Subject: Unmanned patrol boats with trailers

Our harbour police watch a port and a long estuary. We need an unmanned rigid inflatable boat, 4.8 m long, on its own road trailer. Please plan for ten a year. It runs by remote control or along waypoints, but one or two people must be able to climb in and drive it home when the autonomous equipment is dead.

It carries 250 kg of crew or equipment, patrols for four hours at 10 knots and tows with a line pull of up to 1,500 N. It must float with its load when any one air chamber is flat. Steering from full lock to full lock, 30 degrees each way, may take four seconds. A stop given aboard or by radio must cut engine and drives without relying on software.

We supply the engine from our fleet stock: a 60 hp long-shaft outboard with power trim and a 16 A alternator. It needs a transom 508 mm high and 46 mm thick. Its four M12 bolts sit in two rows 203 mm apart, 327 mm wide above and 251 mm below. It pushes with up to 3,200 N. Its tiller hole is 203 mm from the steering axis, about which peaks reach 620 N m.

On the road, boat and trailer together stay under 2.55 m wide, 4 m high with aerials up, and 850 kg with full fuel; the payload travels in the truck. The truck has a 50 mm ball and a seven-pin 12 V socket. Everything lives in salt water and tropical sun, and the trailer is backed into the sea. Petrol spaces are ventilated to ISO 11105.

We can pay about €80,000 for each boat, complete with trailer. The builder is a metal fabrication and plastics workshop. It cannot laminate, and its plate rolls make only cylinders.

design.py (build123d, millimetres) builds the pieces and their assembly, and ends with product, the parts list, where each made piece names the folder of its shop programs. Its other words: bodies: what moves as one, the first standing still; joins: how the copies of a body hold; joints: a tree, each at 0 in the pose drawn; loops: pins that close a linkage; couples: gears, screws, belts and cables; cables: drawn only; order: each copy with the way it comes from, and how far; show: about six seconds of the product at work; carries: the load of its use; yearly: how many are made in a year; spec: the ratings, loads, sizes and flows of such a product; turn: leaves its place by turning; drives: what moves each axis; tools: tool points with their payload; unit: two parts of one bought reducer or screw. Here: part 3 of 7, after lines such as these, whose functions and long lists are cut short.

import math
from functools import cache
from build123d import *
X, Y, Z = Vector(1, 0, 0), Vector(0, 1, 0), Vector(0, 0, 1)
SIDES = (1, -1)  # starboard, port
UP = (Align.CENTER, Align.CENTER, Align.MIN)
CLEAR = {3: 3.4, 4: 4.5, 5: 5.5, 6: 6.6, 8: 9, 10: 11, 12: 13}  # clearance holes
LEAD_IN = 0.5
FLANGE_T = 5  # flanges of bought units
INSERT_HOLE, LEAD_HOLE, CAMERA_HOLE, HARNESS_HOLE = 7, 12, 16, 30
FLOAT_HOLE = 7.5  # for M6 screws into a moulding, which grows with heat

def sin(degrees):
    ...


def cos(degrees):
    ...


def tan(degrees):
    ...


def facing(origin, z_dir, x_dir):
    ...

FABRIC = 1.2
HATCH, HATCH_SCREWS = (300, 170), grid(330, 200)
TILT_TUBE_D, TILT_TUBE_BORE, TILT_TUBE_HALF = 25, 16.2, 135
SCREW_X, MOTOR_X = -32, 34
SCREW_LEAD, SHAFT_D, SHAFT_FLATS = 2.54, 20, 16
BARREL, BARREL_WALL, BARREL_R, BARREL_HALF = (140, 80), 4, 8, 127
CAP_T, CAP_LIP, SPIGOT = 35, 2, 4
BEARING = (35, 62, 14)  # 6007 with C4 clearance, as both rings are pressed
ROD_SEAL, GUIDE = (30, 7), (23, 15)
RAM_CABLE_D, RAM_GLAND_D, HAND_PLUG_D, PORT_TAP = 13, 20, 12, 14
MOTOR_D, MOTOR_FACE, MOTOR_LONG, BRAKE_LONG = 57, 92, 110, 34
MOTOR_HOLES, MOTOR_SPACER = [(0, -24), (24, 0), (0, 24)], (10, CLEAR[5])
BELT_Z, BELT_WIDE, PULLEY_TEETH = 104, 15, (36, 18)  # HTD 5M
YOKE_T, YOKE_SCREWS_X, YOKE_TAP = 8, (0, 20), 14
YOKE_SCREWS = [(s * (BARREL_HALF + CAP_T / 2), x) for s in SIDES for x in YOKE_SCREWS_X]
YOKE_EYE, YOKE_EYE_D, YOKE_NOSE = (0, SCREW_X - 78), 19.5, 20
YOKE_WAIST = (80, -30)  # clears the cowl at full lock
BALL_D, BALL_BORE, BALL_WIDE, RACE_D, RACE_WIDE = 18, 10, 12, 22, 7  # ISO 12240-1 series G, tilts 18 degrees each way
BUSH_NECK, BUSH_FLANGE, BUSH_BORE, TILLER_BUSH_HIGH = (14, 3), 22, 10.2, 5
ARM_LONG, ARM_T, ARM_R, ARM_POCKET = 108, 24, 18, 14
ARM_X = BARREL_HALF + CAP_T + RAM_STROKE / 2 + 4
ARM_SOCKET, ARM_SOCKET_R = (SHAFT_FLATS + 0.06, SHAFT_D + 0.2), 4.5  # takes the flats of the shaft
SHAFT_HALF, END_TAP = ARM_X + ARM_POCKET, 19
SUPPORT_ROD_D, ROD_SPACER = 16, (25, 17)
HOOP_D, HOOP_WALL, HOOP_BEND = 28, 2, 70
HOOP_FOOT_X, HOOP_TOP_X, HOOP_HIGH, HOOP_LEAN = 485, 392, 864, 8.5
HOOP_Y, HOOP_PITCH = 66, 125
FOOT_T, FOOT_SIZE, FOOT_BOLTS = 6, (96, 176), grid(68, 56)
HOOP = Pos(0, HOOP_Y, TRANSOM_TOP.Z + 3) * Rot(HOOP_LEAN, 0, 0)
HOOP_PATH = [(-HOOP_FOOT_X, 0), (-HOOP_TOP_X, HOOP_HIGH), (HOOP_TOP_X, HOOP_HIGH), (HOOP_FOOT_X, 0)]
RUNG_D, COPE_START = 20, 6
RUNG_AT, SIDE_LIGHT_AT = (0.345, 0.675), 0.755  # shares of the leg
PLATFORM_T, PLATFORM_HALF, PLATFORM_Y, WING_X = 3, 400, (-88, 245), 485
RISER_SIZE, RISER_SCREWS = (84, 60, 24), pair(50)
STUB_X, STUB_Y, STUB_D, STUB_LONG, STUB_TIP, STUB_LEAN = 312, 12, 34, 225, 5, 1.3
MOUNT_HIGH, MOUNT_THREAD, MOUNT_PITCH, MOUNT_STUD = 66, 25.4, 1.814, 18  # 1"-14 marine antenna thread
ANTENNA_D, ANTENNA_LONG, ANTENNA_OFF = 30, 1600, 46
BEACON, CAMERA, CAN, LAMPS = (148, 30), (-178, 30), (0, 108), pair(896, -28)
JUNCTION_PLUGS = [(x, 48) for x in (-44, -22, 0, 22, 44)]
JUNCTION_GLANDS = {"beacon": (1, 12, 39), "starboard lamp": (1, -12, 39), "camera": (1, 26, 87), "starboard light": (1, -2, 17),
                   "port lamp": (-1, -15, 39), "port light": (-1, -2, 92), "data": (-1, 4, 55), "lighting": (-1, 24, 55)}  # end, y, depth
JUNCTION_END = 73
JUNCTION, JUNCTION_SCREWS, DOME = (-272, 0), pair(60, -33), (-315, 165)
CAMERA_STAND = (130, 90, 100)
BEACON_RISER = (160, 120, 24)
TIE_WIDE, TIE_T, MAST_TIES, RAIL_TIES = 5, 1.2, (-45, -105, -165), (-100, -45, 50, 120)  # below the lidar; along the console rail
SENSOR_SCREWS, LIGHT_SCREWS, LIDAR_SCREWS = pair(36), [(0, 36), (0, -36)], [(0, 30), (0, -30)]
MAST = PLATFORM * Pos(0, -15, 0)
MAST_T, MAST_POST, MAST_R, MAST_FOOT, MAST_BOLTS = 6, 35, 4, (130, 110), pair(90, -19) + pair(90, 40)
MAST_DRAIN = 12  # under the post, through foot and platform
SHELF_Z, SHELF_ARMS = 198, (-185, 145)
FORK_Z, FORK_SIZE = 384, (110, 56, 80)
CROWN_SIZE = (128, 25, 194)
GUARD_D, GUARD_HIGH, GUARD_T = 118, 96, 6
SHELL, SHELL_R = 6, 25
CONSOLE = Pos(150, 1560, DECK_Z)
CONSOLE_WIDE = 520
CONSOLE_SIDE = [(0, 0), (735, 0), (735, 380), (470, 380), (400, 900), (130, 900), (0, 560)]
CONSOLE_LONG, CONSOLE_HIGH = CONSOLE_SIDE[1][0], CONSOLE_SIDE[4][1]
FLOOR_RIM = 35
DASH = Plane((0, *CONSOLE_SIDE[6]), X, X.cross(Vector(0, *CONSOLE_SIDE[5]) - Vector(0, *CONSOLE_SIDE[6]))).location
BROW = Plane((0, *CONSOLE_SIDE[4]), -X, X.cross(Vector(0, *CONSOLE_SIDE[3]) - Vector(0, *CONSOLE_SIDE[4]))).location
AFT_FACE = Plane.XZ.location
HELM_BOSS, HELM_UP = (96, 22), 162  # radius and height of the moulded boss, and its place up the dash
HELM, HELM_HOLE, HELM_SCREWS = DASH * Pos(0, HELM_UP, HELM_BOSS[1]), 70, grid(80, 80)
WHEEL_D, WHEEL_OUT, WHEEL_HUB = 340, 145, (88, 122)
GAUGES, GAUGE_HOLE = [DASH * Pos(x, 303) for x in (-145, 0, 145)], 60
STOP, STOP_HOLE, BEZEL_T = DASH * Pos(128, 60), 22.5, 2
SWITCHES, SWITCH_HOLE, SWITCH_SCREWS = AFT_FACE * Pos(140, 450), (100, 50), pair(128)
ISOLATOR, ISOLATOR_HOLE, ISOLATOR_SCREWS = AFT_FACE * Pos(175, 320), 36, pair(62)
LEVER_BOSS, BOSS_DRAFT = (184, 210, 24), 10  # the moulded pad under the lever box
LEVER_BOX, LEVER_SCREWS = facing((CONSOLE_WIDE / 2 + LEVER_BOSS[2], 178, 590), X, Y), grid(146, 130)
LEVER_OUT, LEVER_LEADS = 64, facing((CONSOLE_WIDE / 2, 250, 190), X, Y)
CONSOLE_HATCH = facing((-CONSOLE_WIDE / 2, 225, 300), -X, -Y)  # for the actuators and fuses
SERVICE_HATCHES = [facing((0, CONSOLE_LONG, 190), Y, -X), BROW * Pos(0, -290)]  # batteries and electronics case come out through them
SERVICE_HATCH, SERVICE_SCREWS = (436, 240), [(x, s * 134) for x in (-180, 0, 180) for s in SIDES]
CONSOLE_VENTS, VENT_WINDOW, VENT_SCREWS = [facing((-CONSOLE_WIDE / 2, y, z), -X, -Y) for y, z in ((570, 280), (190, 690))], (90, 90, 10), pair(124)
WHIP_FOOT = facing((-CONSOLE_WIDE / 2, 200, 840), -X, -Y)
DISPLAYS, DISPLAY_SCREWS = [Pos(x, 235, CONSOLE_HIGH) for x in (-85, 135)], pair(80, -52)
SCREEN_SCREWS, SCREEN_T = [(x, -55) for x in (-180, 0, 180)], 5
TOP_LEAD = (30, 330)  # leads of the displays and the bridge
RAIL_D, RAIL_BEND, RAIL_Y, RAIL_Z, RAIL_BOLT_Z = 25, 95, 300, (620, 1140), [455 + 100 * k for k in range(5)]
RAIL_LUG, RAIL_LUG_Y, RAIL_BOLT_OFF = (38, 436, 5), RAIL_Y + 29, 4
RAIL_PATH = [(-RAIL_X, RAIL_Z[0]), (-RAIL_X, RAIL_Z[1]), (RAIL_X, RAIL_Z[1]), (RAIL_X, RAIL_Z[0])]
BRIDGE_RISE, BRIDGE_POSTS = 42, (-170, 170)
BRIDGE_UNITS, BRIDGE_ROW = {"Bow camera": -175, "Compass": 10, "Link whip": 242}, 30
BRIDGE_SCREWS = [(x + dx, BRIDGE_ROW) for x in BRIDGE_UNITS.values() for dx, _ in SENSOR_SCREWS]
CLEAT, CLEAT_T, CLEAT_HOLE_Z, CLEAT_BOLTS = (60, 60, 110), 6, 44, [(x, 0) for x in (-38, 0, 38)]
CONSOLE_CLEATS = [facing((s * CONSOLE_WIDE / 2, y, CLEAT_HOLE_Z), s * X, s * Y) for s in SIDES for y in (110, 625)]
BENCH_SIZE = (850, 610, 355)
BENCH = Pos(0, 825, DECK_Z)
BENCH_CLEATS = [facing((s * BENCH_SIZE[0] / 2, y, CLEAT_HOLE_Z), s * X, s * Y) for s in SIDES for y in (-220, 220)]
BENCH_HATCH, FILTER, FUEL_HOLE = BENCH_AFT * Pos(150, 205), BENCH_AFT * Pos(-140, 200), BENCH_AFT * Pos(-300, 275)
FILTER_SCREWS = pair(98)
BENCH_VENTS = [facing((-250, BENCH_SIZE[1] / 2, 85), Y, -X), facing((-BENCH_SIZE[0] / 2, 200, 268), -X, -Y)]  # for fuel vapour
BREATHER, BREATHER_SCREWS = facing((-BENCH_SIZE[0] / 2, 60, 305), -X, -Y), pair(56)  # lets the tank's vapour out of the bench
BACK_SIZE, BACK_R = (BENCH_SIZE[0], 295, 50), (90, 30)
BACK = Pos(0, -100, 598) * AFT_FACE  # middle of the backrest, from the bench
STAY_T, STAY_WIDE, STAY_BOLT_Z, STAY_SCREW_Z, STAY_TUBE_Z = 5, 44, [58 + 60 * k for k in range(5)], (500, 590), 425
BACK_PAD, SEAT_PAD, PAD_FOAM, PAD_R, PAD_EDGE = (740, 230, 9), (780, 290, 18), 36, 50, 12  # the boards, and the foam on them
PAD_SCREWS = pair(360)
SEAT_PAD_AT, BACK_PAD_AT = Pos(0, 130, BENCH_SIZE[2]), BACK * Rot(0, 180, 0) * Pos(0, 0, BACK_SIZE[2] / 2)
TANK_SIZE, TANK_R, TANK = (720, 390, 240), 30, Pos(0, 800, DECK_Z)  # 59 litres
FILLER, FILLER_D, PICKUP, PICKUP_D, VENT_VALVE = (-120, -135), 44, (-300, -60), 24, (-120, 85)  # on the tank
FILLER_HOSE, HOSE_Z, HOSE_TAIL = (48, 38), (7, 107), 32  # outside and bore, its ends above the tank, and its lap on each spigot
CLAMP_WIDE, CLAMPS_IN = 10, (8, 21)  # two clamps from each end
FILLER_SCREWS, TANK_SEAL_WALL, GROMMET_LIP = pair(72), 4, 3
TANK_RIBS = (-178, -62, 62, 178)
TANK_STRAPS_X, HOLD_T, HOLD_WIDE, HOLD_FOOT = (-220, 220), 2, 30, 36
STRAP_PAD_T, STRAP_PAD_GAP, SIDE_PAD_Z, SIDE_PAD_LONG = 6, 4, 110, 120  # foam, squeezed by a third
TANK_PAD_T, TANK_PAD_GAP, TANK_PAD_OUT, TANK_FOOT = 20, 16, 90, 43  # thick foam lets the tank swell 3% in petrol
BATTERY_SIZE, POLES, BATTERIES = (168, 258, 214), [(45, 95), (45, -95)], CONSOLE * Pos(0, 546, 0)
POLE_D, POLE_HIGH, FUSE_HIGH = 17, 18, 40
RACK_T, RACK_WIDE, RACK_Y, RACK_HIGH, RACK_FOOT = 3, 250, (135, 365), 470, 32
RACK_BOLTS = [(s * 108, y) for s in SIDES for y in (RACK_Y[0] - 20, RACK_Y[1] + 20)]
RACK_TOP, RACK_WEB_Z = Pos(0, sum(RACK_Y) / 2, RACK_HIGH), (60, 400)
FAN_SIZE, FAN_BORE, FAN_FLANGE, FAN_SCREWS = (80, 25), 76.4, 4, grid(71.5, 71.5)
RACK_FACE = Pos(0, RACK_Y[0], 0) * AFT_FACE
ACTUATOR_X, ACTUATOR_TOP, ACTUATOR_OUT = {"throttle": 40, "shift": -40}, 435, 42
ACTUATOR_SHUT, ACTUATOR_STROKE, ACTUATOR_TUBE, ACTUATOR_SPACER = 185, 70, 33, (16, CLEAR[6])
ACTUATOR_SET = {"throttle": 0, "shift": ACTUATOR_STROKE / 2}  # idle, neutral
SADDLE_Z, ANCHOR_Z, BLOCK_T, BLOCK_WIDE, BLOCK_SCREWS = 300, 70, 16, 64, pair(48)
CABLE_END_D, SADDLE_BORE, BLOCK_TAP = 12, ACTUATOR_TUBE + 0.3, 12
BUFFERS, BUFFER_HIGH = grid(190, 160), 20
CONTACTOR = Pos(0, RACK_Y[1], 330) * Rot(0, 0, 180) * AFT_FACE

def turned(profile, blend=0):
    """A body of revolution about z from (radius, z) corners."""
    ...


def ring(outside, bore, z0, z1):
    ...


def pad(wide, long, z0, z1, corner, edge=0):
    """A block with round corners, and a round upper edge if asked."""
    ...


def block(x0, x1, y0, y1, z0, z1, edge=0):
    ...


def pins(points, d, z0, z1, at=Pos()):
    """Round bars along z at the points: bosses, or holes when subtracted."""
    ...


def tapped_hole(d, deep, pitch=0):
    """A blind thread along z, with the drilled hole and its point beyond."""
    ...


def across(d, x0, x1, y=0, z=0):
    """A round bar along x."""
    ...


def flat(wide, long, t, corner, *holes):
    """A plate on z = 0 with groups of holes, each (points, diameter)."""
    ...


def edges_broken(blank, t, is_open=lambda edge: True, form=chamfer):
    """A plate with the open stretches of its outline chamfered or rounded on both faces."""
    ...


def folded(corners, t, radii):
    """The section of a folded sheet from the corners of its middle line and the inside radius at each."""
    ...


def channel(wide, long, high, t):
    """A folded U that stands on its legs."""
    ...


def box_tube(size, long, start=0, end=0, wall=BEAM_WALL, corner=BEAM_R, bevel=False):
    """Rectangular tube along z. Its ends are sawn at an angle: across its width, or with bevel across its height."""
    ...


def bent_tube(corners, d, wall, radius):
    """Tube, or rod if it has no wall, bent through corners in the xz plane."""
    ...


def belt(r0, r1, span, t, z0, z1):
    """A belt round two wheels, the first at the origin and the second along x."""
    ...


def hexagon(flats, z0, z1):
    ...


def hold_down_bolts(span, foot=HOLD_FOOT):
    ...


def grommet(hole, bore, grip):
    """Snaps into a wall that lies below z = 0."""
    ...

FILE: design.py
def make_ram_yoke():
    end, nose = BARREL_HALF + CAP_T, YOKE_EYE[1] - YOKE_NOSE
    half = [(YOKE_NOSE / 2, nose), YOKE_WAIST, (end, -14), (end, 32)]
    with BuildPart() as yoke:
        with BuildSketch() as outline:
            Polygon(*half, *[(-x, y) for x, y in half[::-1]], align=None)
            fillet(outline.vertices(), 8)
            with Locations(*YOKE_SCREWS):
                Circle(CLEAR[6] / 2, mode=Mode.SUBTRACT)
        extrude(amount=YOKE_T)
        add(pins([YOKE_EYE], YOKE_EYE_D, 0, YOKE_T) + pins([YOKE_EYE], RACE_D - 0.02, 0, RACE_WIDE), mode=Mode.SUBTRACT)  # its shoulder lies on the race
        chamfer(yoke.edges().group_by(Axis.Z)[0].sort_by_distance((*YOKE_EYE, 0))[0], LEAD_IN)
    return yoke.part


def make_support_arm():
    with BuildPart() as arm:
        with BuildSketch():
            with Locations((ARM_LONG / 2, 0)):
                SlotCenterToCenter(ARM_LONG, 2 * ARM_R)
        extrude(amount=ARM_T)
        add([ring(SUPPORT_ROD_D + 0.06, 0, 0, ARM_POCKET), Pos(ARM_LONG, 0) * pad(*ARM_SOCKET, 0, ARM_POCKET, ARM_SOCKET_R)], mode=Mode.SUBTRACT)
        chamfer(arm.edges().group_by(Axis.Z)[0] + arm.edges().group_by(Axis.Z)[-1], LEAD_IN)
        add(pins([(0, 0), (ARM_LONG, 0)], CLEAR[10], 0, ARM_T), mode=Mode.SUBTRACT)
    return arm.part


def end_taps(half=SHAFT_HALF):
    return [facing((0, 0, s * half), -s * Z, X) * tapped_hole(10, END_TAP) for s in SIDES]


def make_support_rod():  # it passes through the tilt tube
    with BuildPart() as rod:
        Cylinder(SUPPORT_ROD_D / 2, 2 * SHAFT_HALF)
        add(end_taps(), mode=Mode.SUBTRACT)
    return rod.part


def bush(outside, bore, long):
    with BuildPart() as body:
        Cylinder(outside / 2, long, align=UP)
        chamfer(body.edges().filter_by(GeomType.CIRCLE), LEAD_IN)
        Hole(bore / 2)
    return body.part


def make_rod_spacer():
    return ring(*ROD_SPACER, 0, ARM_X - TILT_TUBE_HALF - 0.2)


def make_motor_spacer():
    return bush(*MOTOR_SPACER, BARREL_HALF - SPIGOT - MOTOR_FACE)


def make_tiller_ball():
    with BuildPart() as ball:
        Sphere(BALL_D / 2)
        add(ring(RACE_D, BALL_BORE, -BALL_WIDE / 2, BALL_WIDE / 2), mode=Mode.INTERSECT)
    return ball.part


def make_tiller_race():
    with BuildPart() as race:
        Cylinder(RACE_D / 2, RACE_WIDE)
        Sphere(BALL_D / 2 + 0.03, mode=Mode.SUBTRACT)
    return race.part


def make_tiller_bush():  # one each side of the ball; the flange keeps the yoke captive
    (neck, high), rim = BUSH_NECK, BUSH_FLANGE / 2
    with BuildPart() as body:
        add(turned([(0, 0), (neck / 2, 0), (neck / 2, high), (rim, high), (rim, TILLER_BUSH_HIGH), (0, TILLER_BUSH_HIGH)]))
        chamfer(body.edges().group_by(Axis.Z)[0] + body.edges().group_by(Axis.Z)[-1], LEAD_IN)
        Hole(BUSH_BORE / 2)
    return body.part


def make_ram_shaft():  # with the roller cage at its middle
    with BuildPart() as shaft:
        add(ring(SHAFT_D, 0, -SHAFT_HALF, SHAFT_HALF))
        Box(SHAFT_FLATS, SHAFT_D, 2 * SHAFT_HALF, mode=Mode.INTERSECT)
        add([ring(SHAFT_D, 0, -ARM_X, ARM_X), ring(28.9, 0, -16, 16)])
        add(end_taps(), mode=Mode.SUBTRACT)
    return shaft.part


def flatted(d, z0, z1):
    """A round with one driving flat."""
    return ring(d, 0, z0, z1) - block(d / 2 - 1, d, -d, d, z0, z1)


def make_screw_tube():
    shoulder = BARREL_HALF - SPIGOT
    with BuildPart() as tube:
        add([flatted(40, -shoulder, shoulder), ring(BEARING[0] + 0.02, 0, -shoulder - BEARING[2], shoulder + BEARING[2])])  # m6 journals
        add([ring(29, 0, -shoulder, shoulder), ring(SHAFT_D + 2, 0, -200, 200)], mode=Mode.SUBTRACT)
    return tube.part


def make_bearing_inner_ring():
    return ring(48.4, BEARING[0], 0, BEARING[2])


def make_bearing_outer_ring():
    return ring(BEARING[1], 48.5, 0, BEARING[2])


def make_rod_seal():
    return ring(ROD_SEAL[0] + 0.2, SHAFT_D, 0, ROD_SEAL[1])


def pulley_radius(teeth):
    return teeth * 5 / (2 * math.pi) - 0.57


def pulley(teeth, bore):
    r, half = pulley_radius(teeth), BELT_WIDE / 2 + 1
    with BuildPart() as wheel:
        add(ring(2 * r, 0, -half, half))
        add([ring(2 * r + 6, 0, z, z + 1) for z in (half, -half - 1)])
        add(flatted(bore, -20, 20), mode=Mode.SUBTRACT)
    return wheel.part


def make_screw_pulley():
    return pulley(PULLEY_TEETH[0], 40 - 0.06)


def make_motor_pulley():
    return pulley(PULLEY_TEETH[1], 8 - 0.02)


def make_ram_belt():
    return belt(*map(pulley_radius, PULLEY_TEETH), MOTOR_X - SCREW_X, 2, -BELT_WIDE / 2, BELT_WIDE / 2)


def make_steering_stator():
    with BuildPart() as stator:
        add(ring(MOTOR_D, 8.1, -MOTOR_LONG, 0))
        add([ring(31, 0, 12 - MOTOR_LONG, -14), *pins(MOTOR_HOLES, 5, -10, 0)], mode=Mode.SUBTRACT)
    return stator.part


def make_steering_rotor():
    with BuildPart() as rotor:
        add([ring(8, 0, -MOTOR_LONG - BRAKE_LONG, 2), flatted(8, 2, 24), ring(30, 0, 12.2 - MOTOR_LONG, -14.2)])
        add(hexagon(4, 16, 24), mode=Mode.SUBTRACT)  # for steering by hand
    return rotor.part


def make_steering_brake():
    return ring(MOTOR_D - 3, 8.1, -MOTOR_LONG - BRAKE_LONG, -MOTOR_LONG)


def make_steering_encoder():
    with BuildPart() as encoder:
        add(ring(42, 0, -22, 0))
        add(ring(12, 0, -2, 0), mode=Mode.SUBTRACT)
    return encoder.part


def make_cable_gland():
    with BuildPart() as gland:
        add([ring(RAM_GLAND_D, 0, -8, 0), hexagon(25, 0, 6.5), turned([(0, 6), (10.6, 6), (10.6, 9), (12.5, 9), (12.5, 21), (9, 27), (0, 27)])])
        Hole(RAM_CABLE_D / 2)
    return gland.part


# ---- Arch and mast
def make_arch_hoop():
    return bent_tube(HOOP_PATH, HOOP_D, HOOP_WALL, HOOP_BEND)


def make_arch_foot():
    return flat(*FOOT_SIZE, FOOT_T, 10, (FOOT_BOLTS, CLEAR[8]), ([(0, s * HOOP_PITCH / 2) for s in SIDES], HOOP_D + 1.8), ([(0, 0)], HARNESS_HOLE))


def leg_point(side, share):
    return (HOOP * Pos(side * (HOOP_FOOT_X + (HOOP_TOP_X - HOOP_FOOT_X) * share), 0, HOOP_HIGH * share)).position


def leg_way(side):
    return (leg_point(side, 1) - leg_point(side, 0)).normalized()


def rung_at(side, share):
    return facing(leg_point(side, share), Y, leg_way(side) - Y * leg_way(side).Y)


def side_light_at(side):
    out = Y.cross(leg_way(side)).normalized() * side
    return facing(leg_point(side, SIDE_LIGHT_AT) + Y * (HOOP_PITCH / 2) + out * (HOOP_D / 2 + 0.1), out, Y)


COPE_WAY = Vector(math.sqrt(1 - leg_way(1).Y ** 2), 0, leg_way(1).Y)


def make_arch_rung():
    with BuildPart() as rung:
        add(ring(RUNG_D, RUNG_D - 2 * HOOP_WALL, COPE_START, HOOP_PITCH - COPE_START))
        add([facing((0, 0, z), COPE_WAY, Y) * ring(HOOP_D, 0, -30, 30) for z in (0, HOOP_PITCH)], mode=Mode.SUBTRACT)
    return rung.part


def make_side_light_plate():
    return flat(HOOP_PITCH + 20, 64, PLATFORM_T, 6, (SENSOR_SCREWS, CLEAR[5]), ([(0, 0)], LEAD_HOLE))


def platform_blank():
    aft, front = PLATFORM_Y
    wing = [(WING_X, -PLATFORM_T / 2), (WING_X + 60 * cos(25), -PLATFORM_T / 2 - 60 * sin(25))]
    with BuildPart() as platform:
        extrude(Plane.XZ.offset(-front) * folded([(-x, z) for x, z in wing[::-1]] + wing, PLATFORM_T, 1.5 * PLATFORM_T), front - aft, dir=-Y)
        add([Pos(s * (PLATFORM_HALF + 150), 240) * pad(300, 400, -60, 10, 20) for s in SIDES], mode=Mode.SUBTRACT)
        holes = pins(MAST_BOLTS, CLEAR[6], -5, 0, Pos(0, MAST.position.Y)) + pins(JUNCTION_SCREWS, CLEAR[5], -5, 0, Pos(JUNCTION))
        holes += pins([BEACON], LEAD_HOLE, -5, 0) + pins([(0, MAST.position.Y)], MAST_DRAIN, -5, 0)
        for place in (CAMERA, BEACON):
            holes += pins(SENSOR_SCREWS, CAMERA_HOLE, -5, 0, Pos(place))  # for the driver, and the camera's lead
        for place in (CAN, DOME, *LAMPS):
            holes += pins(SENSOR_SCREWS, CLEAR[5], -5, 0, Pos(place)) + pins([place], LEAD_HOLE, -5, 0)
        add(holes, mode=Mode.SUBTRACT)
    return platform.part


def make_arch_platform():
    return edges_broken(platform_blank(), PLATFORM_T)


def make_mount_riser():
    with BuildPart() as riser:
        add(channel(*RISER_SIZE, PLATFORM_T))
        add(pins(RISER_SCREWS, CLEAR[5], 0, RISER_SIZE[2]), mode=Mode.SUBTRACT)
    return riser.part


def stand(size):
    with BuildPart() as body:
        add(channel(*size, PLATFORM_T))
        add(pins(SENSOR_SCREWS, CLEAR[5], 0, size[2]) + pins([(0, 0)], LEAD_HOLE, 0, size[2]), mode=Mode.SUBTRACT)
    return body.part


def make_camera_stand():
    return stand(CAMERA_STAND)


def make_beacon_riser():
    return stand(BEACON_RISER)


def make_mast_tie():
    """Round a leg of the crown, whose inside is at x = 0, and the lidar's cable."""
    wide, long = MAST_T + 8, CROWN_SIZE[1]
    with BuildPart() as tie:
        add([Pos(wide / 2, 0) * pad(wide + 2 * TIE_T, long + 2 * TIE_T, 0, TIE_WIDE, TIE_T), block(2, 9, -long / 2 - 6, -long / 2 - 0.5, -1, TIE_WIDE + 1)])
        add(block(0, wide, -long / 2, long / 2, 0, TIE_WIDE), mode=Mode.SUBTRACT)
    return tie.part


def make_rail_tie():
    with BuildPart() as tie:
        add([ring(RAIL_D + 2 * TIE_T, RAIL_D, 0, TIE_WIDE), block(RAIL_D / 2 + 0.5, RAIL_D / 2 + 6, -3.5, 3.5, -1, TIE_WIDE + 1)])
    return tie.part


def make_stub_post():
    with BuildPart() as post:
        Cylinder(STUB_D / 2, STUB_LONG, align=UP)
        chamfer(post.edges().sort_by(Axis.Z)[-1], STUB_TIP)
        chamfer(post.edges().sort_by(Axis.Z)[0], LEAD_IN)
        add(tapped_hole(MOUNT_THREAD, MOUNT_STUD + 3, MOUNT_PITCH), mode=Mode.SUBTRACT)
    return post.part


def make_mast_foot():
    return flat(*MAST_FOOT, MAST_T, 10, (MAST_BOLTS, CLEAR[6]), ([(0, 0)], MAST_DRAIN))


def make_mast_post():
    return box_tube((MAST_POST, MAST_POST), FORK_Z - MAST_T, corner=MAST_R)


def make_mast_gusset():
    with BuildPart() as gusset:
        with BuildSketch():
            Polygon((6, 0), (44, 0), (44, 8), (8, 90), (0, 90), (0, 6), align=None)
        extrude(amount=MAST_T)
    return gusset.part


def make_mast_arm():
    aft, front = SHELF_ARMS
    with BuildPart() as arm:
        with BuildSketch():
            with Locations((0, (aft + front) / 2)):
                RectangleRounded(90, front - aft + 90, 8)
            RectangleRounded(MAST_POST + 0.3, MAST_POST + 0.3, MAST_R, mode=Mode.SUBTRACT)
            with Locations((0, aft), (0, front)):
                with Locations(*RISER_SCREWS):
                    Circle(CLEAR[5] / 2, mode=Mode.SUBTRACT)
        extrude(amount=MAST_T)
    return arm.part


def make_mast_fork():
    with BuildPart() as fork:
        add(channel(*FORK_SIZE, MAST_T))
        add(pins([(0, 0)], LEAD_HOLE, 0, FORK_SIZE[2]), mode=Mode.SUBTRACT)  # vents the post
    return fork.part


def make_mast_shelf():
    return flat(156, 96, MAST_T, 6, (LIGHT_SCREWS, CLEAR[5]), ([(0, 0)], LEAD_HOLE))


def make_mast_crown():
    return channel(*CROWN_SIZE, MAST_T)


def make_lidar_plate():
    return flat(96, 96, MAST_T, 16, (LIDAR_SCREWS, CLEAR[5]))


def make_lidar_guard():
    with BuildPart() as guard:
        add([ring(GUARD_D, 0, 0, GUARD_T), ring(GUARD_D, 0, GUARD_HIGH - GUARD_T, GUARD_HIGH)])
        with PolarLocations(GUARD_D / 2 - 8, 2, 25):
            Cylinder(7, GUARD_HIGH, align=UP)
        add(pins(LIDAR_SCREWS, CLEAR[5], 0, GUARD_T), mode=Mode.SUBTRACT)
    return guard.part


def instrument(*bodies, screws=SENSOR_SCREWS, d=5):
    """A bought unit that stands on z = 0 and is screwed from below."""
    with BuildPart() as unit:
        for body in bodies:
            add(body)
        add(pins(screws, d, 0, 10), mode=Mode.SUBTRACT)
    return unit.part


def flanged(wide, long, screws, *bodies, d=6):
    """A bought unit that is screwed down through a flange."""
    with BuildPart() as unit:
        add(flat(wide, long, FLANGE_T, 8, (screws, CLEAR[d])))
        for body in bodies:
            add(body)
    return unit.part


def make_lidar():
    return instrument(turned([(0, 0), (42, 0), (42, 16), (37, 20), (37, 72), (40, 75), (40, 82), (0, 82)]), across(20, 0, 85, 0, 12), screws=LIDAR_SCREWS)


def make_all_round_light():
    return instrument(Pos() * pad(30, 86, 0, 13, 12), turned([(0, 0), (30, 0), (30, 26), (26, 32), (23, 84), (0, 84)], 4), screws=LIGHT_SCREWS)


def make_ratchet_mount():
    return flanged(70, 44, RISER_SCREWS, block(-15, 15, -16, 16, 2, 36, 3), Rot(0, 0, 90) * across(36, -24, 24, 0, 36), ring(30, 0, 40, MOUNT_HIGH),
                   ring(MOUNT_THREAD, 0, MOUNT_HIGH, MOUNT_HIGH + MOUNT_STUD), block(-6, 6, -34, -22, 10, 48, 3), d=5)


def on_stud(profile, blend):
    with BuildPart() as unit:
        add(turned(profile, blend))
        add(ring(MOUNT_THREAD, 0, 0, MOUNT_STUD + 3), mode=Mode.SUBTRACT)
    return unit.part


def make_satellite_antenna():
    return on_stud([(0, 0), (19, 0), (21, 26), (43, 28), (43, 62), (32, 72), (0, 74)], 4)


def make_weather_sensor():
    with BuildPart() as sensor:
        add(on_stud([(0, 0), (23, 0), (23, 88), (36, 98), (36, 140), (10, 140), (10, 152), (36, 152), (34, 204), (0, 206)], 4))
        with Locations((0, 0, 146)):
            with PolarLocations(27, 4):
                Cylinder(3, 16)
    return sensor.part


def make_long_antenna():
    r = ANTENNA_D / 2
    return turned([(0, -28), (9, -28), (9, 0), (r + 1, 0), (r + 1, 110), (r, 112), (r, ANTENNA_LONG - 6), (r - 5, ANTENNA_LONG), (0, ANTENNA_LONG)])


ANTENNA = Pos(ANTENNA_OFF, 0, 15) * Rot(0, STUB_LEAN, 0)  # from the foot of its stub post


def make_antenna_clamp():
    with BuildPart() as clamp:
        add([Pos(ANTENNA_OFF / 2, 0) * pad(94, 46, z, z + 9, 20) for z in (42, 100)])
        add(block(10, 38, -20, 20, 42, 109))
        add([across(6, -36, 80, y, z) for y in (-21, 21) for z in (46.5, 104.5)])  # ends of the U-bolts
        add([ring(STUB_D, 0, 0, 200), ANTENNA * ring(ANTENNA_D + 2, 0, 0, 200)], mode=Mode.SUBTRACT)
    return clamp.part


def make_beacon():
    with BuildPart() as beacon:
        add(instrument(turned([(0, 0), (58, 0), (58, 20), (53, 28), (0, 28)]), turned([(0, 12), (54, 12), (48, 128), (0, 131)], 12)))
        with PolarLocations(0, 16):
            add(Pos(52, 0, 34) * Rot(0, -3, 0) * ring(5, 0, 0, 80))  # ribs of the lens
    return beacon.part


def make_thermal_camera():
    with BuildPart() as camera:
        add(instrument(pad(84, 112, 0, 66, 14, 10)))
        add(block(-20, 14, -60, -53, 14, 48), mode=Mode.SUBTRACT)  # window
    return camera.part


def make_can_antenna():
    return instrument(turned([(0, 0), (36, 0), (36, 128), (39, 128), (39, 144), (0, 146)]))


def make_floodlamp():
    with BuildPart() as bowl:
        add(turned([(0, -42), (30, -42), (54, 0), (56, 32), (0, 36)], 8))
        add([block(-60, 60, y - 2, y + 2, -45, -6) - ring(40, 0, -36, 0) for y in range(-12, 37, 12)], mode=Mode.SUBTRACT)  # between the cooling fins
    head = Pos(0, 0, 78) * Rot(0, -18, 0) * facing((0, 0, 0), X, Y) * bowl.part
    return instrument(turned([(0, 0), (27, 0), (27, 13), (10, 18), (10, 50), (0, 50)]), head)


def make_junction_box():
    with BuildPart() as box:
        add(instrument(pad(130, 88, 0, 128, 8, 3), screws=JUNCTION_SCREWS))
        add(block(-70, 70, -50, 50, 66, 68) - pad(127, 85, 60, 70, 7), mode=Mode.SUBTRACT)  # lid seam
        add(pins(JUNCTION_PLUGS, 16, 0, 52, AFT_FACE))
        add([facing((0, y, z), -end * X, Y) * ring(15, 0, 0, JUNCTION_END) for end, y, z in JUNCTION_GLANDS.values()])
    return box.part


def make_dome_camera():
    return instrument(turned([(0, 0), (60, 0), (60, 40), (0, 40)]), turned([(0, 14), (79, 14), (79, 182), (0, 182)], 50))


def make_side_light():
    return instrument(pad(62, 74, 0, 58, 12, 8), pad(70, 84, 0, 10, 10))

# ---- Console and bench
@cache
def console_form(inset):
    radius, high = HELM_BOSS
    with BuildPart() as form:
        with BuildSketch(Plane.YZ) as side:
            Polygon(*CONSOLE_SIDE, align=None)
            fillet(side.vertices(), SHELL_R + 15)
            if inset:
                offset(amount=-inset)
        extrude(amount=CONSOLE_WIDE / 2 - inset, both=True)
        fillet(form.edges().group_by(Axis.X)[0] + form.edges().group_by(Axis.X)[-1], SHELL_R - inset)
        foot = radius - inset * tan(30)
        add(DASH * Pos(0, HELM_UP, -inset) * turned([(0, -2), (foot + 2 * tan(30), -2), (foot - high * tan(30), high), (0, high)]))
        for r, blend in ((foot, 8 + inset), (foot - high * tan(30), 12 - inset)):
            fillet([e for e in form.edges().filter_by(GeomType.CIRCLE) if abs(e.radius - r) < 0.01], blend)
        wide, tall, proud = LEVER_BOSS
        shrink = inset * tan(45 - BOSS_DRAFT / 2)
        with BuildSketch(Plane(LEVER_BOX).offset(-inset)):
            RectangleRounded(wide - 2 * shrink, tall - 2 * shrink, SHELL_R - shrink)
        extrude(amount=-proud - 2, taper=-BOSS_DRAFT)
        for x, blend in ((CONSOLE_WIDE / 2, 8 + inset), (LEVER_BOX.position.X, 12 - inset)):
            face = form.faces().filter_by(Plane.YZ).filter_by_position(Axis.X, x - inset - 0.1, x - inset + 0.1)[0]
            fillet((face.inner_wires() or [face.outer_wire()])[0].edges(), blend)
    return form.part


def spots(at, points):
    return [at * Pos(p) for p in points]


RAIL_SEATS = [facing((s * CONSOLE_WIDE / 2, RAIL_LUG_Y + RAIL_BOLT_OFF, RAIL_BOLT_Z[2]), s * X, Z) for s in SIDES]
STAY_SEATS = [facing((s * BENCH_SIZE[0] / 2, BACK.position.Y, STAY_BOLT_Z[2]), s * X, Z) for s in SIDES]
CONSOLE_BOLTS = {"console cleats": [p for at in CONSOLE_CLEATS for p in spots(at, CLEAT_BOLTS)], "rail": [at * Pos(z - RAIL_BOLT_Z[2], 0) for at in RAIL_SEATS for z in RAIL_BOLT_Z]}
BENCH_BOLTS = {"bench cleats": [p for at in BENCH_CLEATS for p in spots(at, CLEAT_BOLTS)], "stay feet": [at * Pos(z - STAY_BOLT_Z[2], 0) for at in STAY_SEATS for z in STAY_BOLT_Z]}
CONSOLE_INSERTS = {"switches": spots(SWITCHES, SWITCH_SCREWS), "isolator": spots(ISOLATOR, ISOLATOR_SCREWS),
                   "lever box": spots(LEVER_BOX, LEVER_SCREWS), "whip": spots(WHIP_FOOT, RISER_SCREWS), "screen": spots(BROW, SCREEN_SCREWS),
                   "displays": [p for at in DISPLAYS for p in spots(at, DISPLAY_SCREWS)],
                   "console hatches": spots(CONSOLE_HATCH, HATCH_SCREWS) + spots(SERVICE_HATCHES[0], SERVICE_SCREWS), "case hatch": spots(SERVICE_HATCHES[1], SERVICE_SCREWS),
                   "console vents": [p for at in CONSOLE_VENTS for p in spots(at, VENT_SCREWS)]}
CONSOLE_HOLES = [(HELM, HELM_HOLE), (STOP, STOP_HOLE), (ISOLATOR, ISOLATOR_HOLE), (LEVER_LEADS, 25), (Pos(*TOP_LEAD, CONSOLE_HIGH), 25), *[(at, GAUGE_HOLE) for at in GAUGES],
                 *[(at, INSERT_HOLE) for places in CONSOLE_INSERTS.values() for at in places],
                 *[(at, CLEAR[8]) for places in CONSOLE_BOLTS.values() for at in places], *[(at, CLEAR[6]) for at in spots(HELM, HELM_SCREWS)]]
UNDERSIDE = Rot(180, 0, 0)
CONSOLE_WINDOWS = [(Pos(0, CONSOLE_LONG / 2) * UNDERSIDE, CONSOLE_WIDE - 2 * FLOOR_RIM, CONSOLE_LONG - 2 * FLOOR_RIM - 10, 10),
                   (CONSOLE_HATCH, *HATCH, 20), (SWITCHES, *SWITCH_HOLE, 8), *[(at, *VENT_WINDOW) for at in CONSOLE_VENTS], *[(at, *SERVICE_HATCH, 20) for at in SERVICE_HATCHES]]
FILLER_AT = Pos(FILLER[0], TANK.position.Y + FILLER[1] - BENCH.position.Y, BENCH_SIZE[2])
BENCH_INSERTS = {"bench hatch": spots(BENCH_HATCH, HATCH_SCREWS), "filter": spots(FILTER, FILTER_SCREWS), "breather": spots(BREATHER, BREATHER_SCREWS),
                 "seat board": spots(SEAT_PAD_AT, PAD_SCREWS), "filler": spots(FILLER_AT, FILLER_SCREWS), "bench vents": [p for at in BENCH_VENTS for p in spots(at, VENT_SCREWS)]}
BENCH_HOLES = [(FILLER_AT, FILLER_HOSE[1] + 4), (FUEL_HOLE, 25), (BREATHER, 25),
               *[(at, INSERT_HOLE) for places in BENCH_INSERTS.values() for at in places], *[(at, CLEAR[8]) for places in BENCH_BOLTS.values() for at in places]]
BENCH_WINDOWS = [(UNDERSIDE, BENCH_SIZE[0] - 2 * FLOOR_RIM, BENCH_SIZE[1] - 2 * FLOOR_RIM, 10), (BENCH_HATCH, *HATCH, 20), *[(at, *VENT_WINDOW) for at in BENCH_VENTS]]
BACK_INSERTS = {"stay heads": [facing((s * BACK_SIZE[0] / 2, z - BACK.position.Z, 0), s * X, Y) for s in SIDES for z in STAY_SCREW_Z],
                "back board": spots(BACK.inverse() * BACK_PAD_AT, PAD_SCREWS)}
BACK_HOLES = [(at, INSERT_HOLE) for places in BACK_INSERTS.values() for at in places]
TANK_HOLES = [(Pos(*FILLER, TANK_SIZE[2]), FILLER_D + 2 * TANK_SEAL_WALL), *[(Pos(*p, TANK_SIZE[2]), PICKUP_D + 2 * TANK_SEAL_WALL) for p in (PICKUP, VENT_VALVE)]]


def moulding(form, holes, windows=()):
    with BuildPart() as shell:
        add(form(0))
        add([at * ring(d, 0, -SHELL - 2, 1) for at, d in holes] + [at * pad(w, h, -SHELL - 2, 1, r) for at, w, h, r in windows], mode=Mode.SUBTRACT)
        add(form(SHELL), mode=Mode.SUBTRACT)
    return shell.part


def rounded_box(size, radius, inset):
    wide, long, high = size
    return block(inset - wide / 2, wide / 2 - inset, inset - long / 2, long / 2 - inset, inset, high - inset, radius - inset)


def bench_form(inset):
    return rounded_box(BENCH_SIZE, SHELL_R, inset)


def tank_form(inset):
    with BuildPart() as form:
        add(rounded_box(TANK_SIZE, TANK_R, inset))
        for x in TANK_RIBS:
            with BuildSketch(Plane.YZ.offset(x), mode=Mode.PRIVATE) as girth:
                RectangleRounded(*TANK_SIZE[1:], TANK_R, align=(Align.CENTER, Align.MIN))
                offset(amount=4)
            path = girth.sketch.wire()
            with BuildSketch(Plane(path @ 0, X, path % 0), mode=Mode.PRIVATE) as groove:
                Circle(12 + inset)
            sweep(groove.sketch, path, mode=Mode.SUBTRACT)
        rim = math.sqrt((12 + inset) ** 2 - (4 + inset) ** 2)
        fillet([e for e in form.edges() if any(abs(abs(e.center().X - x) - rim) < 0.01 for x in TANK_RIBS)], 10 - inset)
    return form.part


def backrest_form(inset):
    with BuildPart() as form:
        with BuildSketch() as outline:
            Rectangle(BACK_SIZE[0] - 2 * inset, BACK_SIZE[1] - 2 * inset)
            fillet(outline.vertices().group_by(Axis.Y)[-1], BACK_R[0] - inset)
            fillet(outline.vertices().group_by(Axis.Y)[0], BACK_R[1] - inset)
        extrude(amount=BACK_SIZE[2] / 2 - inset, both=True)
        fillet(form.edges().group_by(Axis.Z)[0] + form.edges().group_by(Axis.Z)[-1], 15 - inset)
    return form.part


def make_console():
    return moulding(console_form, CONSOLE_HOLES, CONSOLE_WINDOWS)


def make_bench():
    return moulding(bench_form, BENCH_HOLES, BENCH_WINDOWS)


def make_backrest():
    return moulding(backrest_form, BACK_HOLES)


def make_fuel_tank():
    return moulding(tank_form, TANK_HOLES)


def make_backrest_stay():
    with BuildPart() as stay:
        with BuildSketch():
            with Locations((0, (STAY_BOLT_Z[0] + STAY_SCREW_Z[-1]) / 2)):
                SlotCenterToCenter(STAY_SCREW_Z[-1] - STAY_BOLT_Z[0], STAY_WIDE, rotation=90)
            for levels, d in ((STAY_BOLT_Z, CLEAR[8]), (STAY_SCREW_Z, FLOAT_HOLE)):
                with Locations(*[(0, z) for z in levels]):
                    Circle(d / 2, mode=Mode.SUBTRACT)
        extrude(amount=STAY_T)
    return stay.part


def make_stay_tube():  # sawn to the measured width of its bench
    return ring(RAIL_D, RAIL_D - 2 * HOOP_WALL, 0, BENCH_SIZE[0])


def pad_form(size, grow, low):
    return pad(size[0] + 2 * grow, size[1] + 2 * grow, low, size[2] + PAD_FOAM + grow, PAD_R + grow, PAD_EDGE + grow)


def pad_foam(size):
    with BuildPart() as foam:
        add(pad_form(size, 0, size[2]))
    return foam.part


def pad_cover(size):
    with BuildPart() as cover:
        add(pad_form(size, FABRIC, 0.5))
        add(pad_form(size, 0, 0), mode=Mode.SUBTRACT)
    return cover.part


def make_seat_board():
    return flat(*SEAT_PAD, PAD_R, (PAD_SCREWS, FLOAT_HOLE))


def make_seat_foam():
    return pad_foam(SEAT_PAD)


def make_seat_cover():
    return pad_cover(SEAT_PAD)


def make_back_board():
    return flat(*BACK_PAD, PAD_R, (PAD_SCREWS, FLOAT_HOLE))


def make_back_foam():
    return pad_foam(BACK_PAD)


def make_back_cover():
    return pad_cover(BACK_PAD)


def hold_down(span, high, radius, gap=STRAP_PAD_GAP, foot=HOLD_FOOT):
    x, t = (span + HOLD_T) / 2 + gap, HOLD_T
    half = [(x, high + gap + t / 2), (x, t / 2), (span / 2 + foot, t / 2)]
    with BuildPart() as strap:
        extrude(Plane.XZ * folded([(-x, z) for x, z in half[::-1]] + half, t, (t, radius, radius, t)), HOLD_WIDE / 2, both=True)
        add(pins(hold_down_bolts(span, foot), CLEAR[6], 0, t), mode=Mode.SUBTRACT)
    return strap.part


def make_tank_strap():
    return hold_down(TANK_SIZE[1], TANK_SIZE[2], TANK_R - 2, TANK_PAD_GAP, TANK_FOOT)


def make_battery_strap():
    return hold_down(2 * BATTERY_SIZE[0], BATTERY_SIZE[2], HOLD_T)


def make_tank_pad():
    return pad(SIDE_PAD_LONG, HOLD_WIDE, 0, TANK_PAD_T, 3)


def make_side_pad():
    return pad(SIDE_PAD_LONG, HOLD_WIDE, 0, STRAP_PAD_T, 3)


def make_strap_pad():
    return pad(300, HOLD_WIDE, 0, STRAP_PAD_T, 3)


def tank_seal(d):
    return grommet(d + 2 * TANK_SEAL_WALL, d - 1.6, SHELL)  # squeezed 17%


def make_filler_seal():
    return tank_seal(FILLER_D)


def make_pickup_seal():
    return tank_seal(PICKUP_D)


def hose_tail(tip, way):
    """The outline of a beaded spigot's end, toward its tip."""
    r = FILLER_HOSE[1] / 2
    return [(r, tip - 5 * way), (r + 0.6, tip - 4 * way), (r - 1, tip), (r - 3, tip)]


def make_fuel_filler():
    r, tip = FILLER_HOSE[1] / 2, TANK_SIZE[2] + HOSE_Z[1] - HOSE_TAIL - BENCH_SIZE[2]
    return flanged(88, 60, FILLER_SCREWS, turned([(0, 0), (r - 3, 0), *hose_tail(tip, -1)[::-1], (r, 0), (24, 0), (23, 12), (0, 13)]))


def tank_spigot(d, inner):
    """The outline of a fitting's barbed end in its grommet, upward."""
    r, barb = d / 2, -SHELL - GROMMET_LIP
    return [(inner, -15), (r - 1.5, -15), (r + 0.5, barb), (r, barb), (r, GROMMET_LIP)]


def make_tank_neck():
    r, low = FILLER_HOSE[1] / 2, HOSE_Z[0]
    return turned([*tank_spigot(FILLER_D, r - 3), (29, GROMMET_LIP), (29, low), (r, low), *hose_tail(low + HOSE_TAIL, 1)])


def make_filler_hose():  # its hump gives as the tank moves on its pads
    middle = sum(HOSE_Z) / 2
    outer, inner = [[(d / 2, HOSE_Z[0]), (d / 2, middle - half), (d / 2 + 7, middle - half + 10), (d / 2 + 7, middle + half - 10), (d / 2, middle + half), (d / 2, HOSE_Z[1])]
                    for d, half in zip(FILLER_HOSE, (16, 13))]
    return turned(outer + inner[::-1])


def make_hose_clamp():
    r, half = FILLER_HOSE[0] / 2, CLAMP_WIDE / 2
    with BuildPart() as clamp:
        add([ring(2 * r + 1, 0, -half, half), across(9, -10, 16, -r - 4.5)])
        Hole(r - 0.3)
    return clamp.part


def make_vent_valve():
    with BuildPart() as valve:
        add([turned([*tank_spigot(PICKUP_D, 0), (22, GROMMET_LIP), (22, 8), (12, 10), (12, 46), (0, 46)]), across(16, -40, 0, 0, 35)])
        add([ring(12, 0, -15, 42), across(11, -40, 0, 0, 35)], mode=Mode.SUBTRACT)
    return valve.part


def make_tank_breather():
    with BuildPart() as breather:
        add(flanged(72, 40, BREATHER_SCREWS, ring(16, 0, -36, 0), turned([(0, 1), (17, 1), (17, 24), (0, 24)], 3)))
        add([ring(11, 0, -36, 20), facing((0, 0, 13), -Y, X) * ring(10, 0, 0, 20)], mode=Mode.SUBTRACT)  # it opens downward
    return breather.part


def make_fuel_pickup():  # with the level sender
    with BuildPart() as pickup:
        add(turned([(0, 15 - TANK_SIZE[2]), (5, 15 - TANK_SIZE[2]), *tank_spigot(PICKUP_D, 5), (22, GROMMET_LIP), (22, 8), (10, 10), (10, 44), (0, 44)]))
        add(pins([(0, 35)], 10, 0, 35, AFT_FACE))
    return pickup.part


def make_fuel_filter():
    return flanged(120, 44, FILTER_SCREWS, block(-34, 34, -18, 18, 3, 84, 6), facing((0, 0, 48), -Y, X) * turned([(0, 0), (38, 0), (38, 140), (0, 140)], 10))


def make_console_rail():  # its legs spring to the width of the console
    return bent_tube(RAIL_PATH, RAIL_D, HOOP_WALL, RAIL_BEND)


def rail_lug_blank():
    return flat(*RAIL_LUG, 4, ([(RAIL_BOLT_OFF, z - RAIL_BOLT_Z[2]) for z in RAIL_BOLT_Z], CLEAR[8]))


def make_rail_lug():  # the side that is welded to the rail stays square
    with BuildPart() as lug:
        add(edges_broken(rail_lug_blank(), RAIL_LUG[2]))
        add(rail_lug_blank().split(Plane.YZ.offset(RAIL_Y + RAIL_D / 2 - RAIL_LUG_Y), Keep.BOTTOM))
    return lug.part


def make_bridge_post():
    with BuildPart() as post:
        add(ring(RUNG_D, RUNG_D - 2 * HOOP_WALL, COPE_START, BRIDGE_RISE))
        add(across(RAIL_D, -30, 30), mode=Mode.SUBTRACT)
    return post.part


def make_bridge_plate():
    return flat(540, 90, PLATFORM_T, 10, (BRIDGE_SCREWS, CLEAR[5]), ([(x, BRIDGE_ROW) for x in BRIDGE_UNITS.values()], LEAD_HOLE))


def make_windscreen():
    with BuildPart() as screen:
        with BuildSketch() as outline:
            Polygon((-232, -80), (232, -80), (220, 205), (-220, 205), align=None)
            fillet(outline.vertices().group_by(Axis.Y)[-1], 60)
            fillet(outline.vertices().group_by(Axis.Y)[0], 10)
            with Locations(*SCREEN_SCREWS):
                Circle(FLOAT_HOLE / 2, mode=Mode.SUBTRACT)
        extrude(amount=SCREEN_T)
    return screen.part


def make_bow_camera():
    body = Pos(0, 0, 215) * Rot(0, 0, -35)
    with BuildPart() as camera:
        add([ring(16, 0, 90, 190), body * block(-48, 48, -50, 45, -38, 38, 12)])
        add(body * facing((0, 0, 0), Y, X) * turned([(0, 0), (26, 0), (26, 70), (32, 90), (0, 90)]))
    return camera.part


def make_camera_base():
    return instrument(pad(56, 40, 0, 20, 8), pad(122, 70, 14, 90, 6, 4))


def make_compass():
    return instrument(ring(110, 0, 0, 30), turned([(0, 14), (66, 14), (66, 50), (52, 88), (20, 104), (0, 104)], 14))


def make_link_whip():
    return instrument(pad(54, 30, 0, 50, 8, 5), Pos(0, 0, 40) * Rot(0, -1, 0) * turned([(0, 0), (10, 0), (8, 40), (8, 150), (4, 165), (3, 385), (0, 385)]))


def make_radio_whip():
    return flanged(72, 60, RISER_SCREWS, block(-15, 15, -20, 24, 2, 44, 5), facing((0, 0, 28), (0, cos(2), -sin(2)), X) * turned([(0, 0), (12, 0), (12, 120), (8, 140), (5, 1150), (0, 1150)]))


def display(wide, high, screen):
    face = Pos(0, 0, high / 2 + 22) * Rot(-12, 0, 0) * AFT_FACE
    with BuildPart() as unit:
        add(flanged(110, 128, DISPLAY_SCREWS, block(-30, 30, -14, 24, 2, 50, 5), face * pad(wide, high, -30, 18, 10, 5)))
        add(face * Pos(0, high / 2 - screen[1] / 2 - 16) * pad(*screen, 13, 20, 3), mode=Mode.SUBTRACT)
        add(pins([(x, 16 - high / 2) for x in (-48, -16, 16, 48)], 14, 15, 21, face))  # keys
    return unit.part


def make_chart_plotter():
    return display(205, 135, (165, 88))


def make_radio_display():
    return display(160, 150, (108, 76))


def make_gauge():
    return turned([(0, -50), (GAUGE_HOLE / 2 - 0.5, -50), (GAUGE_HOLE / 2 - 0.5, 0), (39, 0), (38, 7), (31, 9), (30, 4), (0, 4)])


def make_gauge_nut():
    return ring(68, GAUGE_HOLE - 1, -SHELL - 10, -SHELL)


def make_stop_button():
    with BuildPart() as button:
        add([ring(22, 0, -48, 22), ring(30, 0, BEZEL_T, 11), turned([(0, 20), (20, 20), (20, 38), (0, 39)], 6)])
    return button.part


def make_stop_bezel():
    with BuildPart() as bezel:
        with BuildSketch() as outline:
            with Locations((0, -8)):
                Rectangle(124, 84)
            fillet(outline.vertices().group_by(Axis.Y)[0], 50)
            fillet(outline.vertices().group_by(Axis.Y)[-1], 22)
            Circle(STOP_HOLE / 2, mode=Mode.SUBTRACT)
        extrude(amount=BEZEL_T)
    return bezel.part


def make_stop_button_nut():
    return ring(29, 22, -SHELL - 6, -SHELL)


def make_switch_panel():
    rockers = [Pos(x, 0, 5) * Rot(8, 0, 0) * pad(21, 52, -4, 9, 4, 3) for x in (-39, -13, 13, 39)]
    return flanged(146, 84, SWITCH_SCREWS, pad(SWITCH_HOLE[0] - 2, SWITCH_HOLE[1] - 2, -40, 0, 8), *[r & block(-60, 60, -40, 40, 1, 30) for r in rockers])


def make_battery_isolator():
    return flanged(78, 70, ISOLATOR_SCREWS, ring(ISOLATOR_HOLE - 1, 0, -45, 0), ring(48, 0, 0, 20), block(-7, 7, -25, 25, 14, 38, 4))


def make_helm_unit():
    with BuildPart() as helm:
        add(turned([(9.55, -80), (HELM_HOLE / 2 - 1, -80), (HELM_HOLE / 2 - 1, 0), (70, 0), (70, FLANGE_T), (46, FLANGE_T), (36, 84), (9.55, 84)]))
        add([ring(40, 0, -40.2, -19.8), *pins(HELM_SCREWS, CLEAR[6], 0, FLANGE_T)], mode=Mode.SUBTRACT)
    return helm.part


def make_helm_shaft():  # with its friction drum
    with BuildPart() as shaft:
        add([ring(19, 0, -70, WHEEL_HUB[0]), flatted(17, *WHEEL_HUB), ring(12, 0, WHEEL_HUB[1], WHEEL_HUB[1] + 16), ring(40, 0, -40, -20)])
    return shaft.part


def make_wheel_spokes():
    reach = WHEEL_D / 2 - 16
    with BuildPart() as spokes:
        with BuildSketch(Plane.XY.offset(WHEEL_OUT - 3)):
            Circle(reach)
            with PolarLocations(reach + 34, 3, 90):
                Circle(reach - 16, mode=Mode.SUBTRACT)
            with PolarLocations(92, 3, 30):
                SlotOverall(44, 11, mode=Mode.SUBTRACT)
        extrude(amount=6)
        add(turned([(0, WHEEL_HUB[0]), (26, WHEEL_HUB[0]), (40, WHEEL_OUT), (0, WHEEL_OUT)]))
        add([make_wheel_rim(), flatted(17, *WHEEL_HUB), ring(44, 0, WHEEL_HUB[1], WHEEL_OUT + 5)], mode=Mode.SUBTRACT)
    return spokes.part


def make_wheel_rim():
    with BuildPart() as rim:
        with Locations((0, 0, WHEEL_OUT)):
            Torus(WHEEL_D / 2 - 15, 15)
    return rim.part


def make_wheel_cap():
    return turned([(0, -2), (22.04, -2), (22.04, 3), (31, 3), (28, 11), (0, 14)])


def make_lever_box():
    with BuildPart() as box:
        add(flanged(166, 200, LEVER_SCREWS, pad(124, 270, 0.5, LEVER_OUT, 20, 12), Pos(-62, 20, LEVER_OUT / 2) * across(20, -22, 10)))  # with the key switch
        add(pins([(0, -20)], 24.1, LEVER_OUT - 32, LEVER_OUT) + pins([(0, -20)], 40, LEVER_OUT - 32.2, LEVER_OUT - 17.8), mode=Mode.SUBTRACT)
    return box.part


def make_engine_lever():
    with BuildPart() as lever:
        add([ring(24, 0, -30, 5), ring(40, 0, -32, -18), turned([(0, 0.5), (32, 0.5), (30, 28), (0, 30)], 4)])
        add([block(-15, 15, 0, 215, 6, 28, 8), block(-20, 20, 195, 235, -28, 40, 15)])
    return lever.part


# ---- Inside the console
def make_battery():
    wide, long, high = BATTERY_SIZE
    with BuildPart() as battery:
        add(pad(wide, long, 0, high, 8, 4))
        add(pins(POLES, POLE_D, high - 1, high + POLE_HIGH))
    return battery.part


def make_terminal_fuse():
    with BuildPart() as fuse:
        add(Pos(-10, 0) * pad(56, 32, 0, FUSE_HIGH, 8, 4))
        add(ring(POLE_D, 0, 0, POLE_HIGH), mode=Mode.SUBTRACT)
    return fuse.part


def make_fan_frame():
    side, deep = FAN_SIZE
    with BuildPart() as frame:
        add([Pos(0, 0, z) * flat(side, side, FAN_FLANGE, 4, (FAN_SCREWS, 4.3), ([(0, 0)], FAN_BORE)) for z in (0, deep - FAN_FLANGE)])
        add([ring(side - 0.4, FAN_BORE, 0, deep), ring(35, 0, 0, 3), ring(8, 0, 0, 18), block(-39, 39, -2, 2, 0, 3), block(-2, 2, -39, 39, 0, 3)])
    return frame.part


def make_fan_rotor():
    with BuildPart() as rotor:
        add(ring(35, 0, 3.2, FAN_SIZE[1] - 1))
        with PolarLocations(0, 7):
            add(Pos(0, 0, 14) * Rot(40, 0, 0) * block(13, 36, -0.6, 0.6, -11, 11))
        add(ring(8.1, 0, 0, 18.2), mode=Mode.SUBTRACT)
    return rotor.part


def make_rack_web():
    return flat(RACK_Y[1] - RACK_Y[0] - 2 * RACK_T, RACK_WEB_Z[1] - RACK_WEB_Z[0], RACK_T, 3, ([(0, 0)], 120))


def make_equipment_rack():
    aft, t = RACK_Y[0] + RACK_T / 2, RACK_T
    middle = [(RACK_Y[0] - RACK_FOOT, t / 2), (aft, t / 2), (aft, RACK_HIGH - t / 2), (RACK_Y[1] + t, RACK_HIGH - t / 2)]
    blocks = [(x + dx, z) for x in ACTUATOR_X.values() for dx, _ in BLOCK_SCREWS for z in (SADDLE_Z, ANCHOR_Z)]
    with BuildPart() as rack:
        extrude(Plane.YZ * folded(middle, t, t), RACK_WIDE / 2, both=True)
        for points, d in ((BUFFERS, CLEAR[6]), (FAN_SCREWS, CLEAR[4]), ([(0, 0)], FAN_BORE)):
            add(pins(points, d, -t, 0, RACK_TOP), mode=Mode.SUBTRACT)
        add(pins(RACK_BOLTS, CLEAR[6], 0, t) + pins(blocks, CLEAR[5], -t, 0, RACK_FACE)
            + pins([(x, ACTUATOR_TOP) for x in ACTUATOR_X.values()], CLEAR[6], -t, 0, RACK_FACE), mode=Mode.SUBTRACT)
    return rack.part


def make_rack_leg():
    front, t = RACK_Y[1] - RACK_T / 2, RACK_T
    with BuildPart() as leg:
        extrude(Plane.YZ * folded([(front, RACK_HIGH - t), (front, t / 2), (RACK_Y[1] + RACK_FOOT, t / 2)], t, t), RACK_WIDE / 2, both=True)
        add(pins(RACK_BOLTS, CLEAR[6], 0, t) + pins(SENSOR_SCREWS, CLEAR[5], -t, 0, CONTACTOR), mode=Mode.SUBTRACT)
    return leg.part


def actuator_at(name):
    """At its rear pin: z down its stroke, y along the pin, the motor at -x."""
    x = ACTUATOR_X[name]
    return CONSOLE * facing((x, RACK_Y[0] - ACTUATOR_OUT, ACTUATOR_TOP), -Z, X * -x)


def rod_eye_at(name):
    return actuator_at(name) * Pos(0, 0, ACTUATOR_SHUT + ACTUATOR_SET[name])


def make_actuator_housing():
    with BuildPart() as housing:
        add([block(-10, 10, -10, 10, -10, 16, 2), Pos(-19, 0) * pad(82, 44, 14, 44, 20, 2), ring(ACTUATOR_TUBE, 0, 40, ACTUATOR_SHUT - 18)])
        add(Pos(-38, 0) * turned([(0, 40), (17, 40), (17, 102), (0, 102)], 3))  # motor
        add([ring(20.1, 0, 44, ACTUATOR_SHUT), AFT_FACE * ring(6.1, 0, -20, 20)], mode=Mode.SUBTRACT)
    return housing.part


def make_actuator_rod():
    with BuildPart() as rod:
        add(ring(20, 0, 45 - ACTUATOR_SHUT, 10))
        add(AFT_FACE * ring(6.1, 0, -20, 20), mode=Mode.SUBTRACT)
    return rod.part


def make_actuator_spacer():
    return bush(*ACTUATOR_SPACER, ACTUATOR_OUT - 10)


def wall_block(bore):
    """It stands on the rack's wall at y = 0."""
    high = ACTUATOR_OUT + bore / 2 + 7.5
    with BuildPart() as body:
        with BuildSketch() as outline:
            Rectangle(BLOCK_WIDE, high, align=(Align.CENTER, Align.MIN))
            fillet(outline.vertices().group_by(Axis.Y)[-1], 12)
            with Locations((0, ACTUATOR_OUT)):
                Circle(bore / 2, mode=Mode.SUBTRACT)
        extrude(amount=BLOCK_T)
        add([facing((x, 0, BLOCK_T / 2), Y, X) * tapped_hole(5, BLOCK_TAP) for x, _ in BLOCK_SCREWS], mode=Mode.SUBTRACT)
    return body.part


def block_at(name, z):
    return CONSOLE * facing((ACTUATOR_X[name], RACK_Y[0], z - BLOCK_T / 2), Z, -X)


def make_actuator_saddle():
    return wall_block(SADDLE_BORE)


def make_cable_anchor():
    return wall_block(CABLE_END_D)
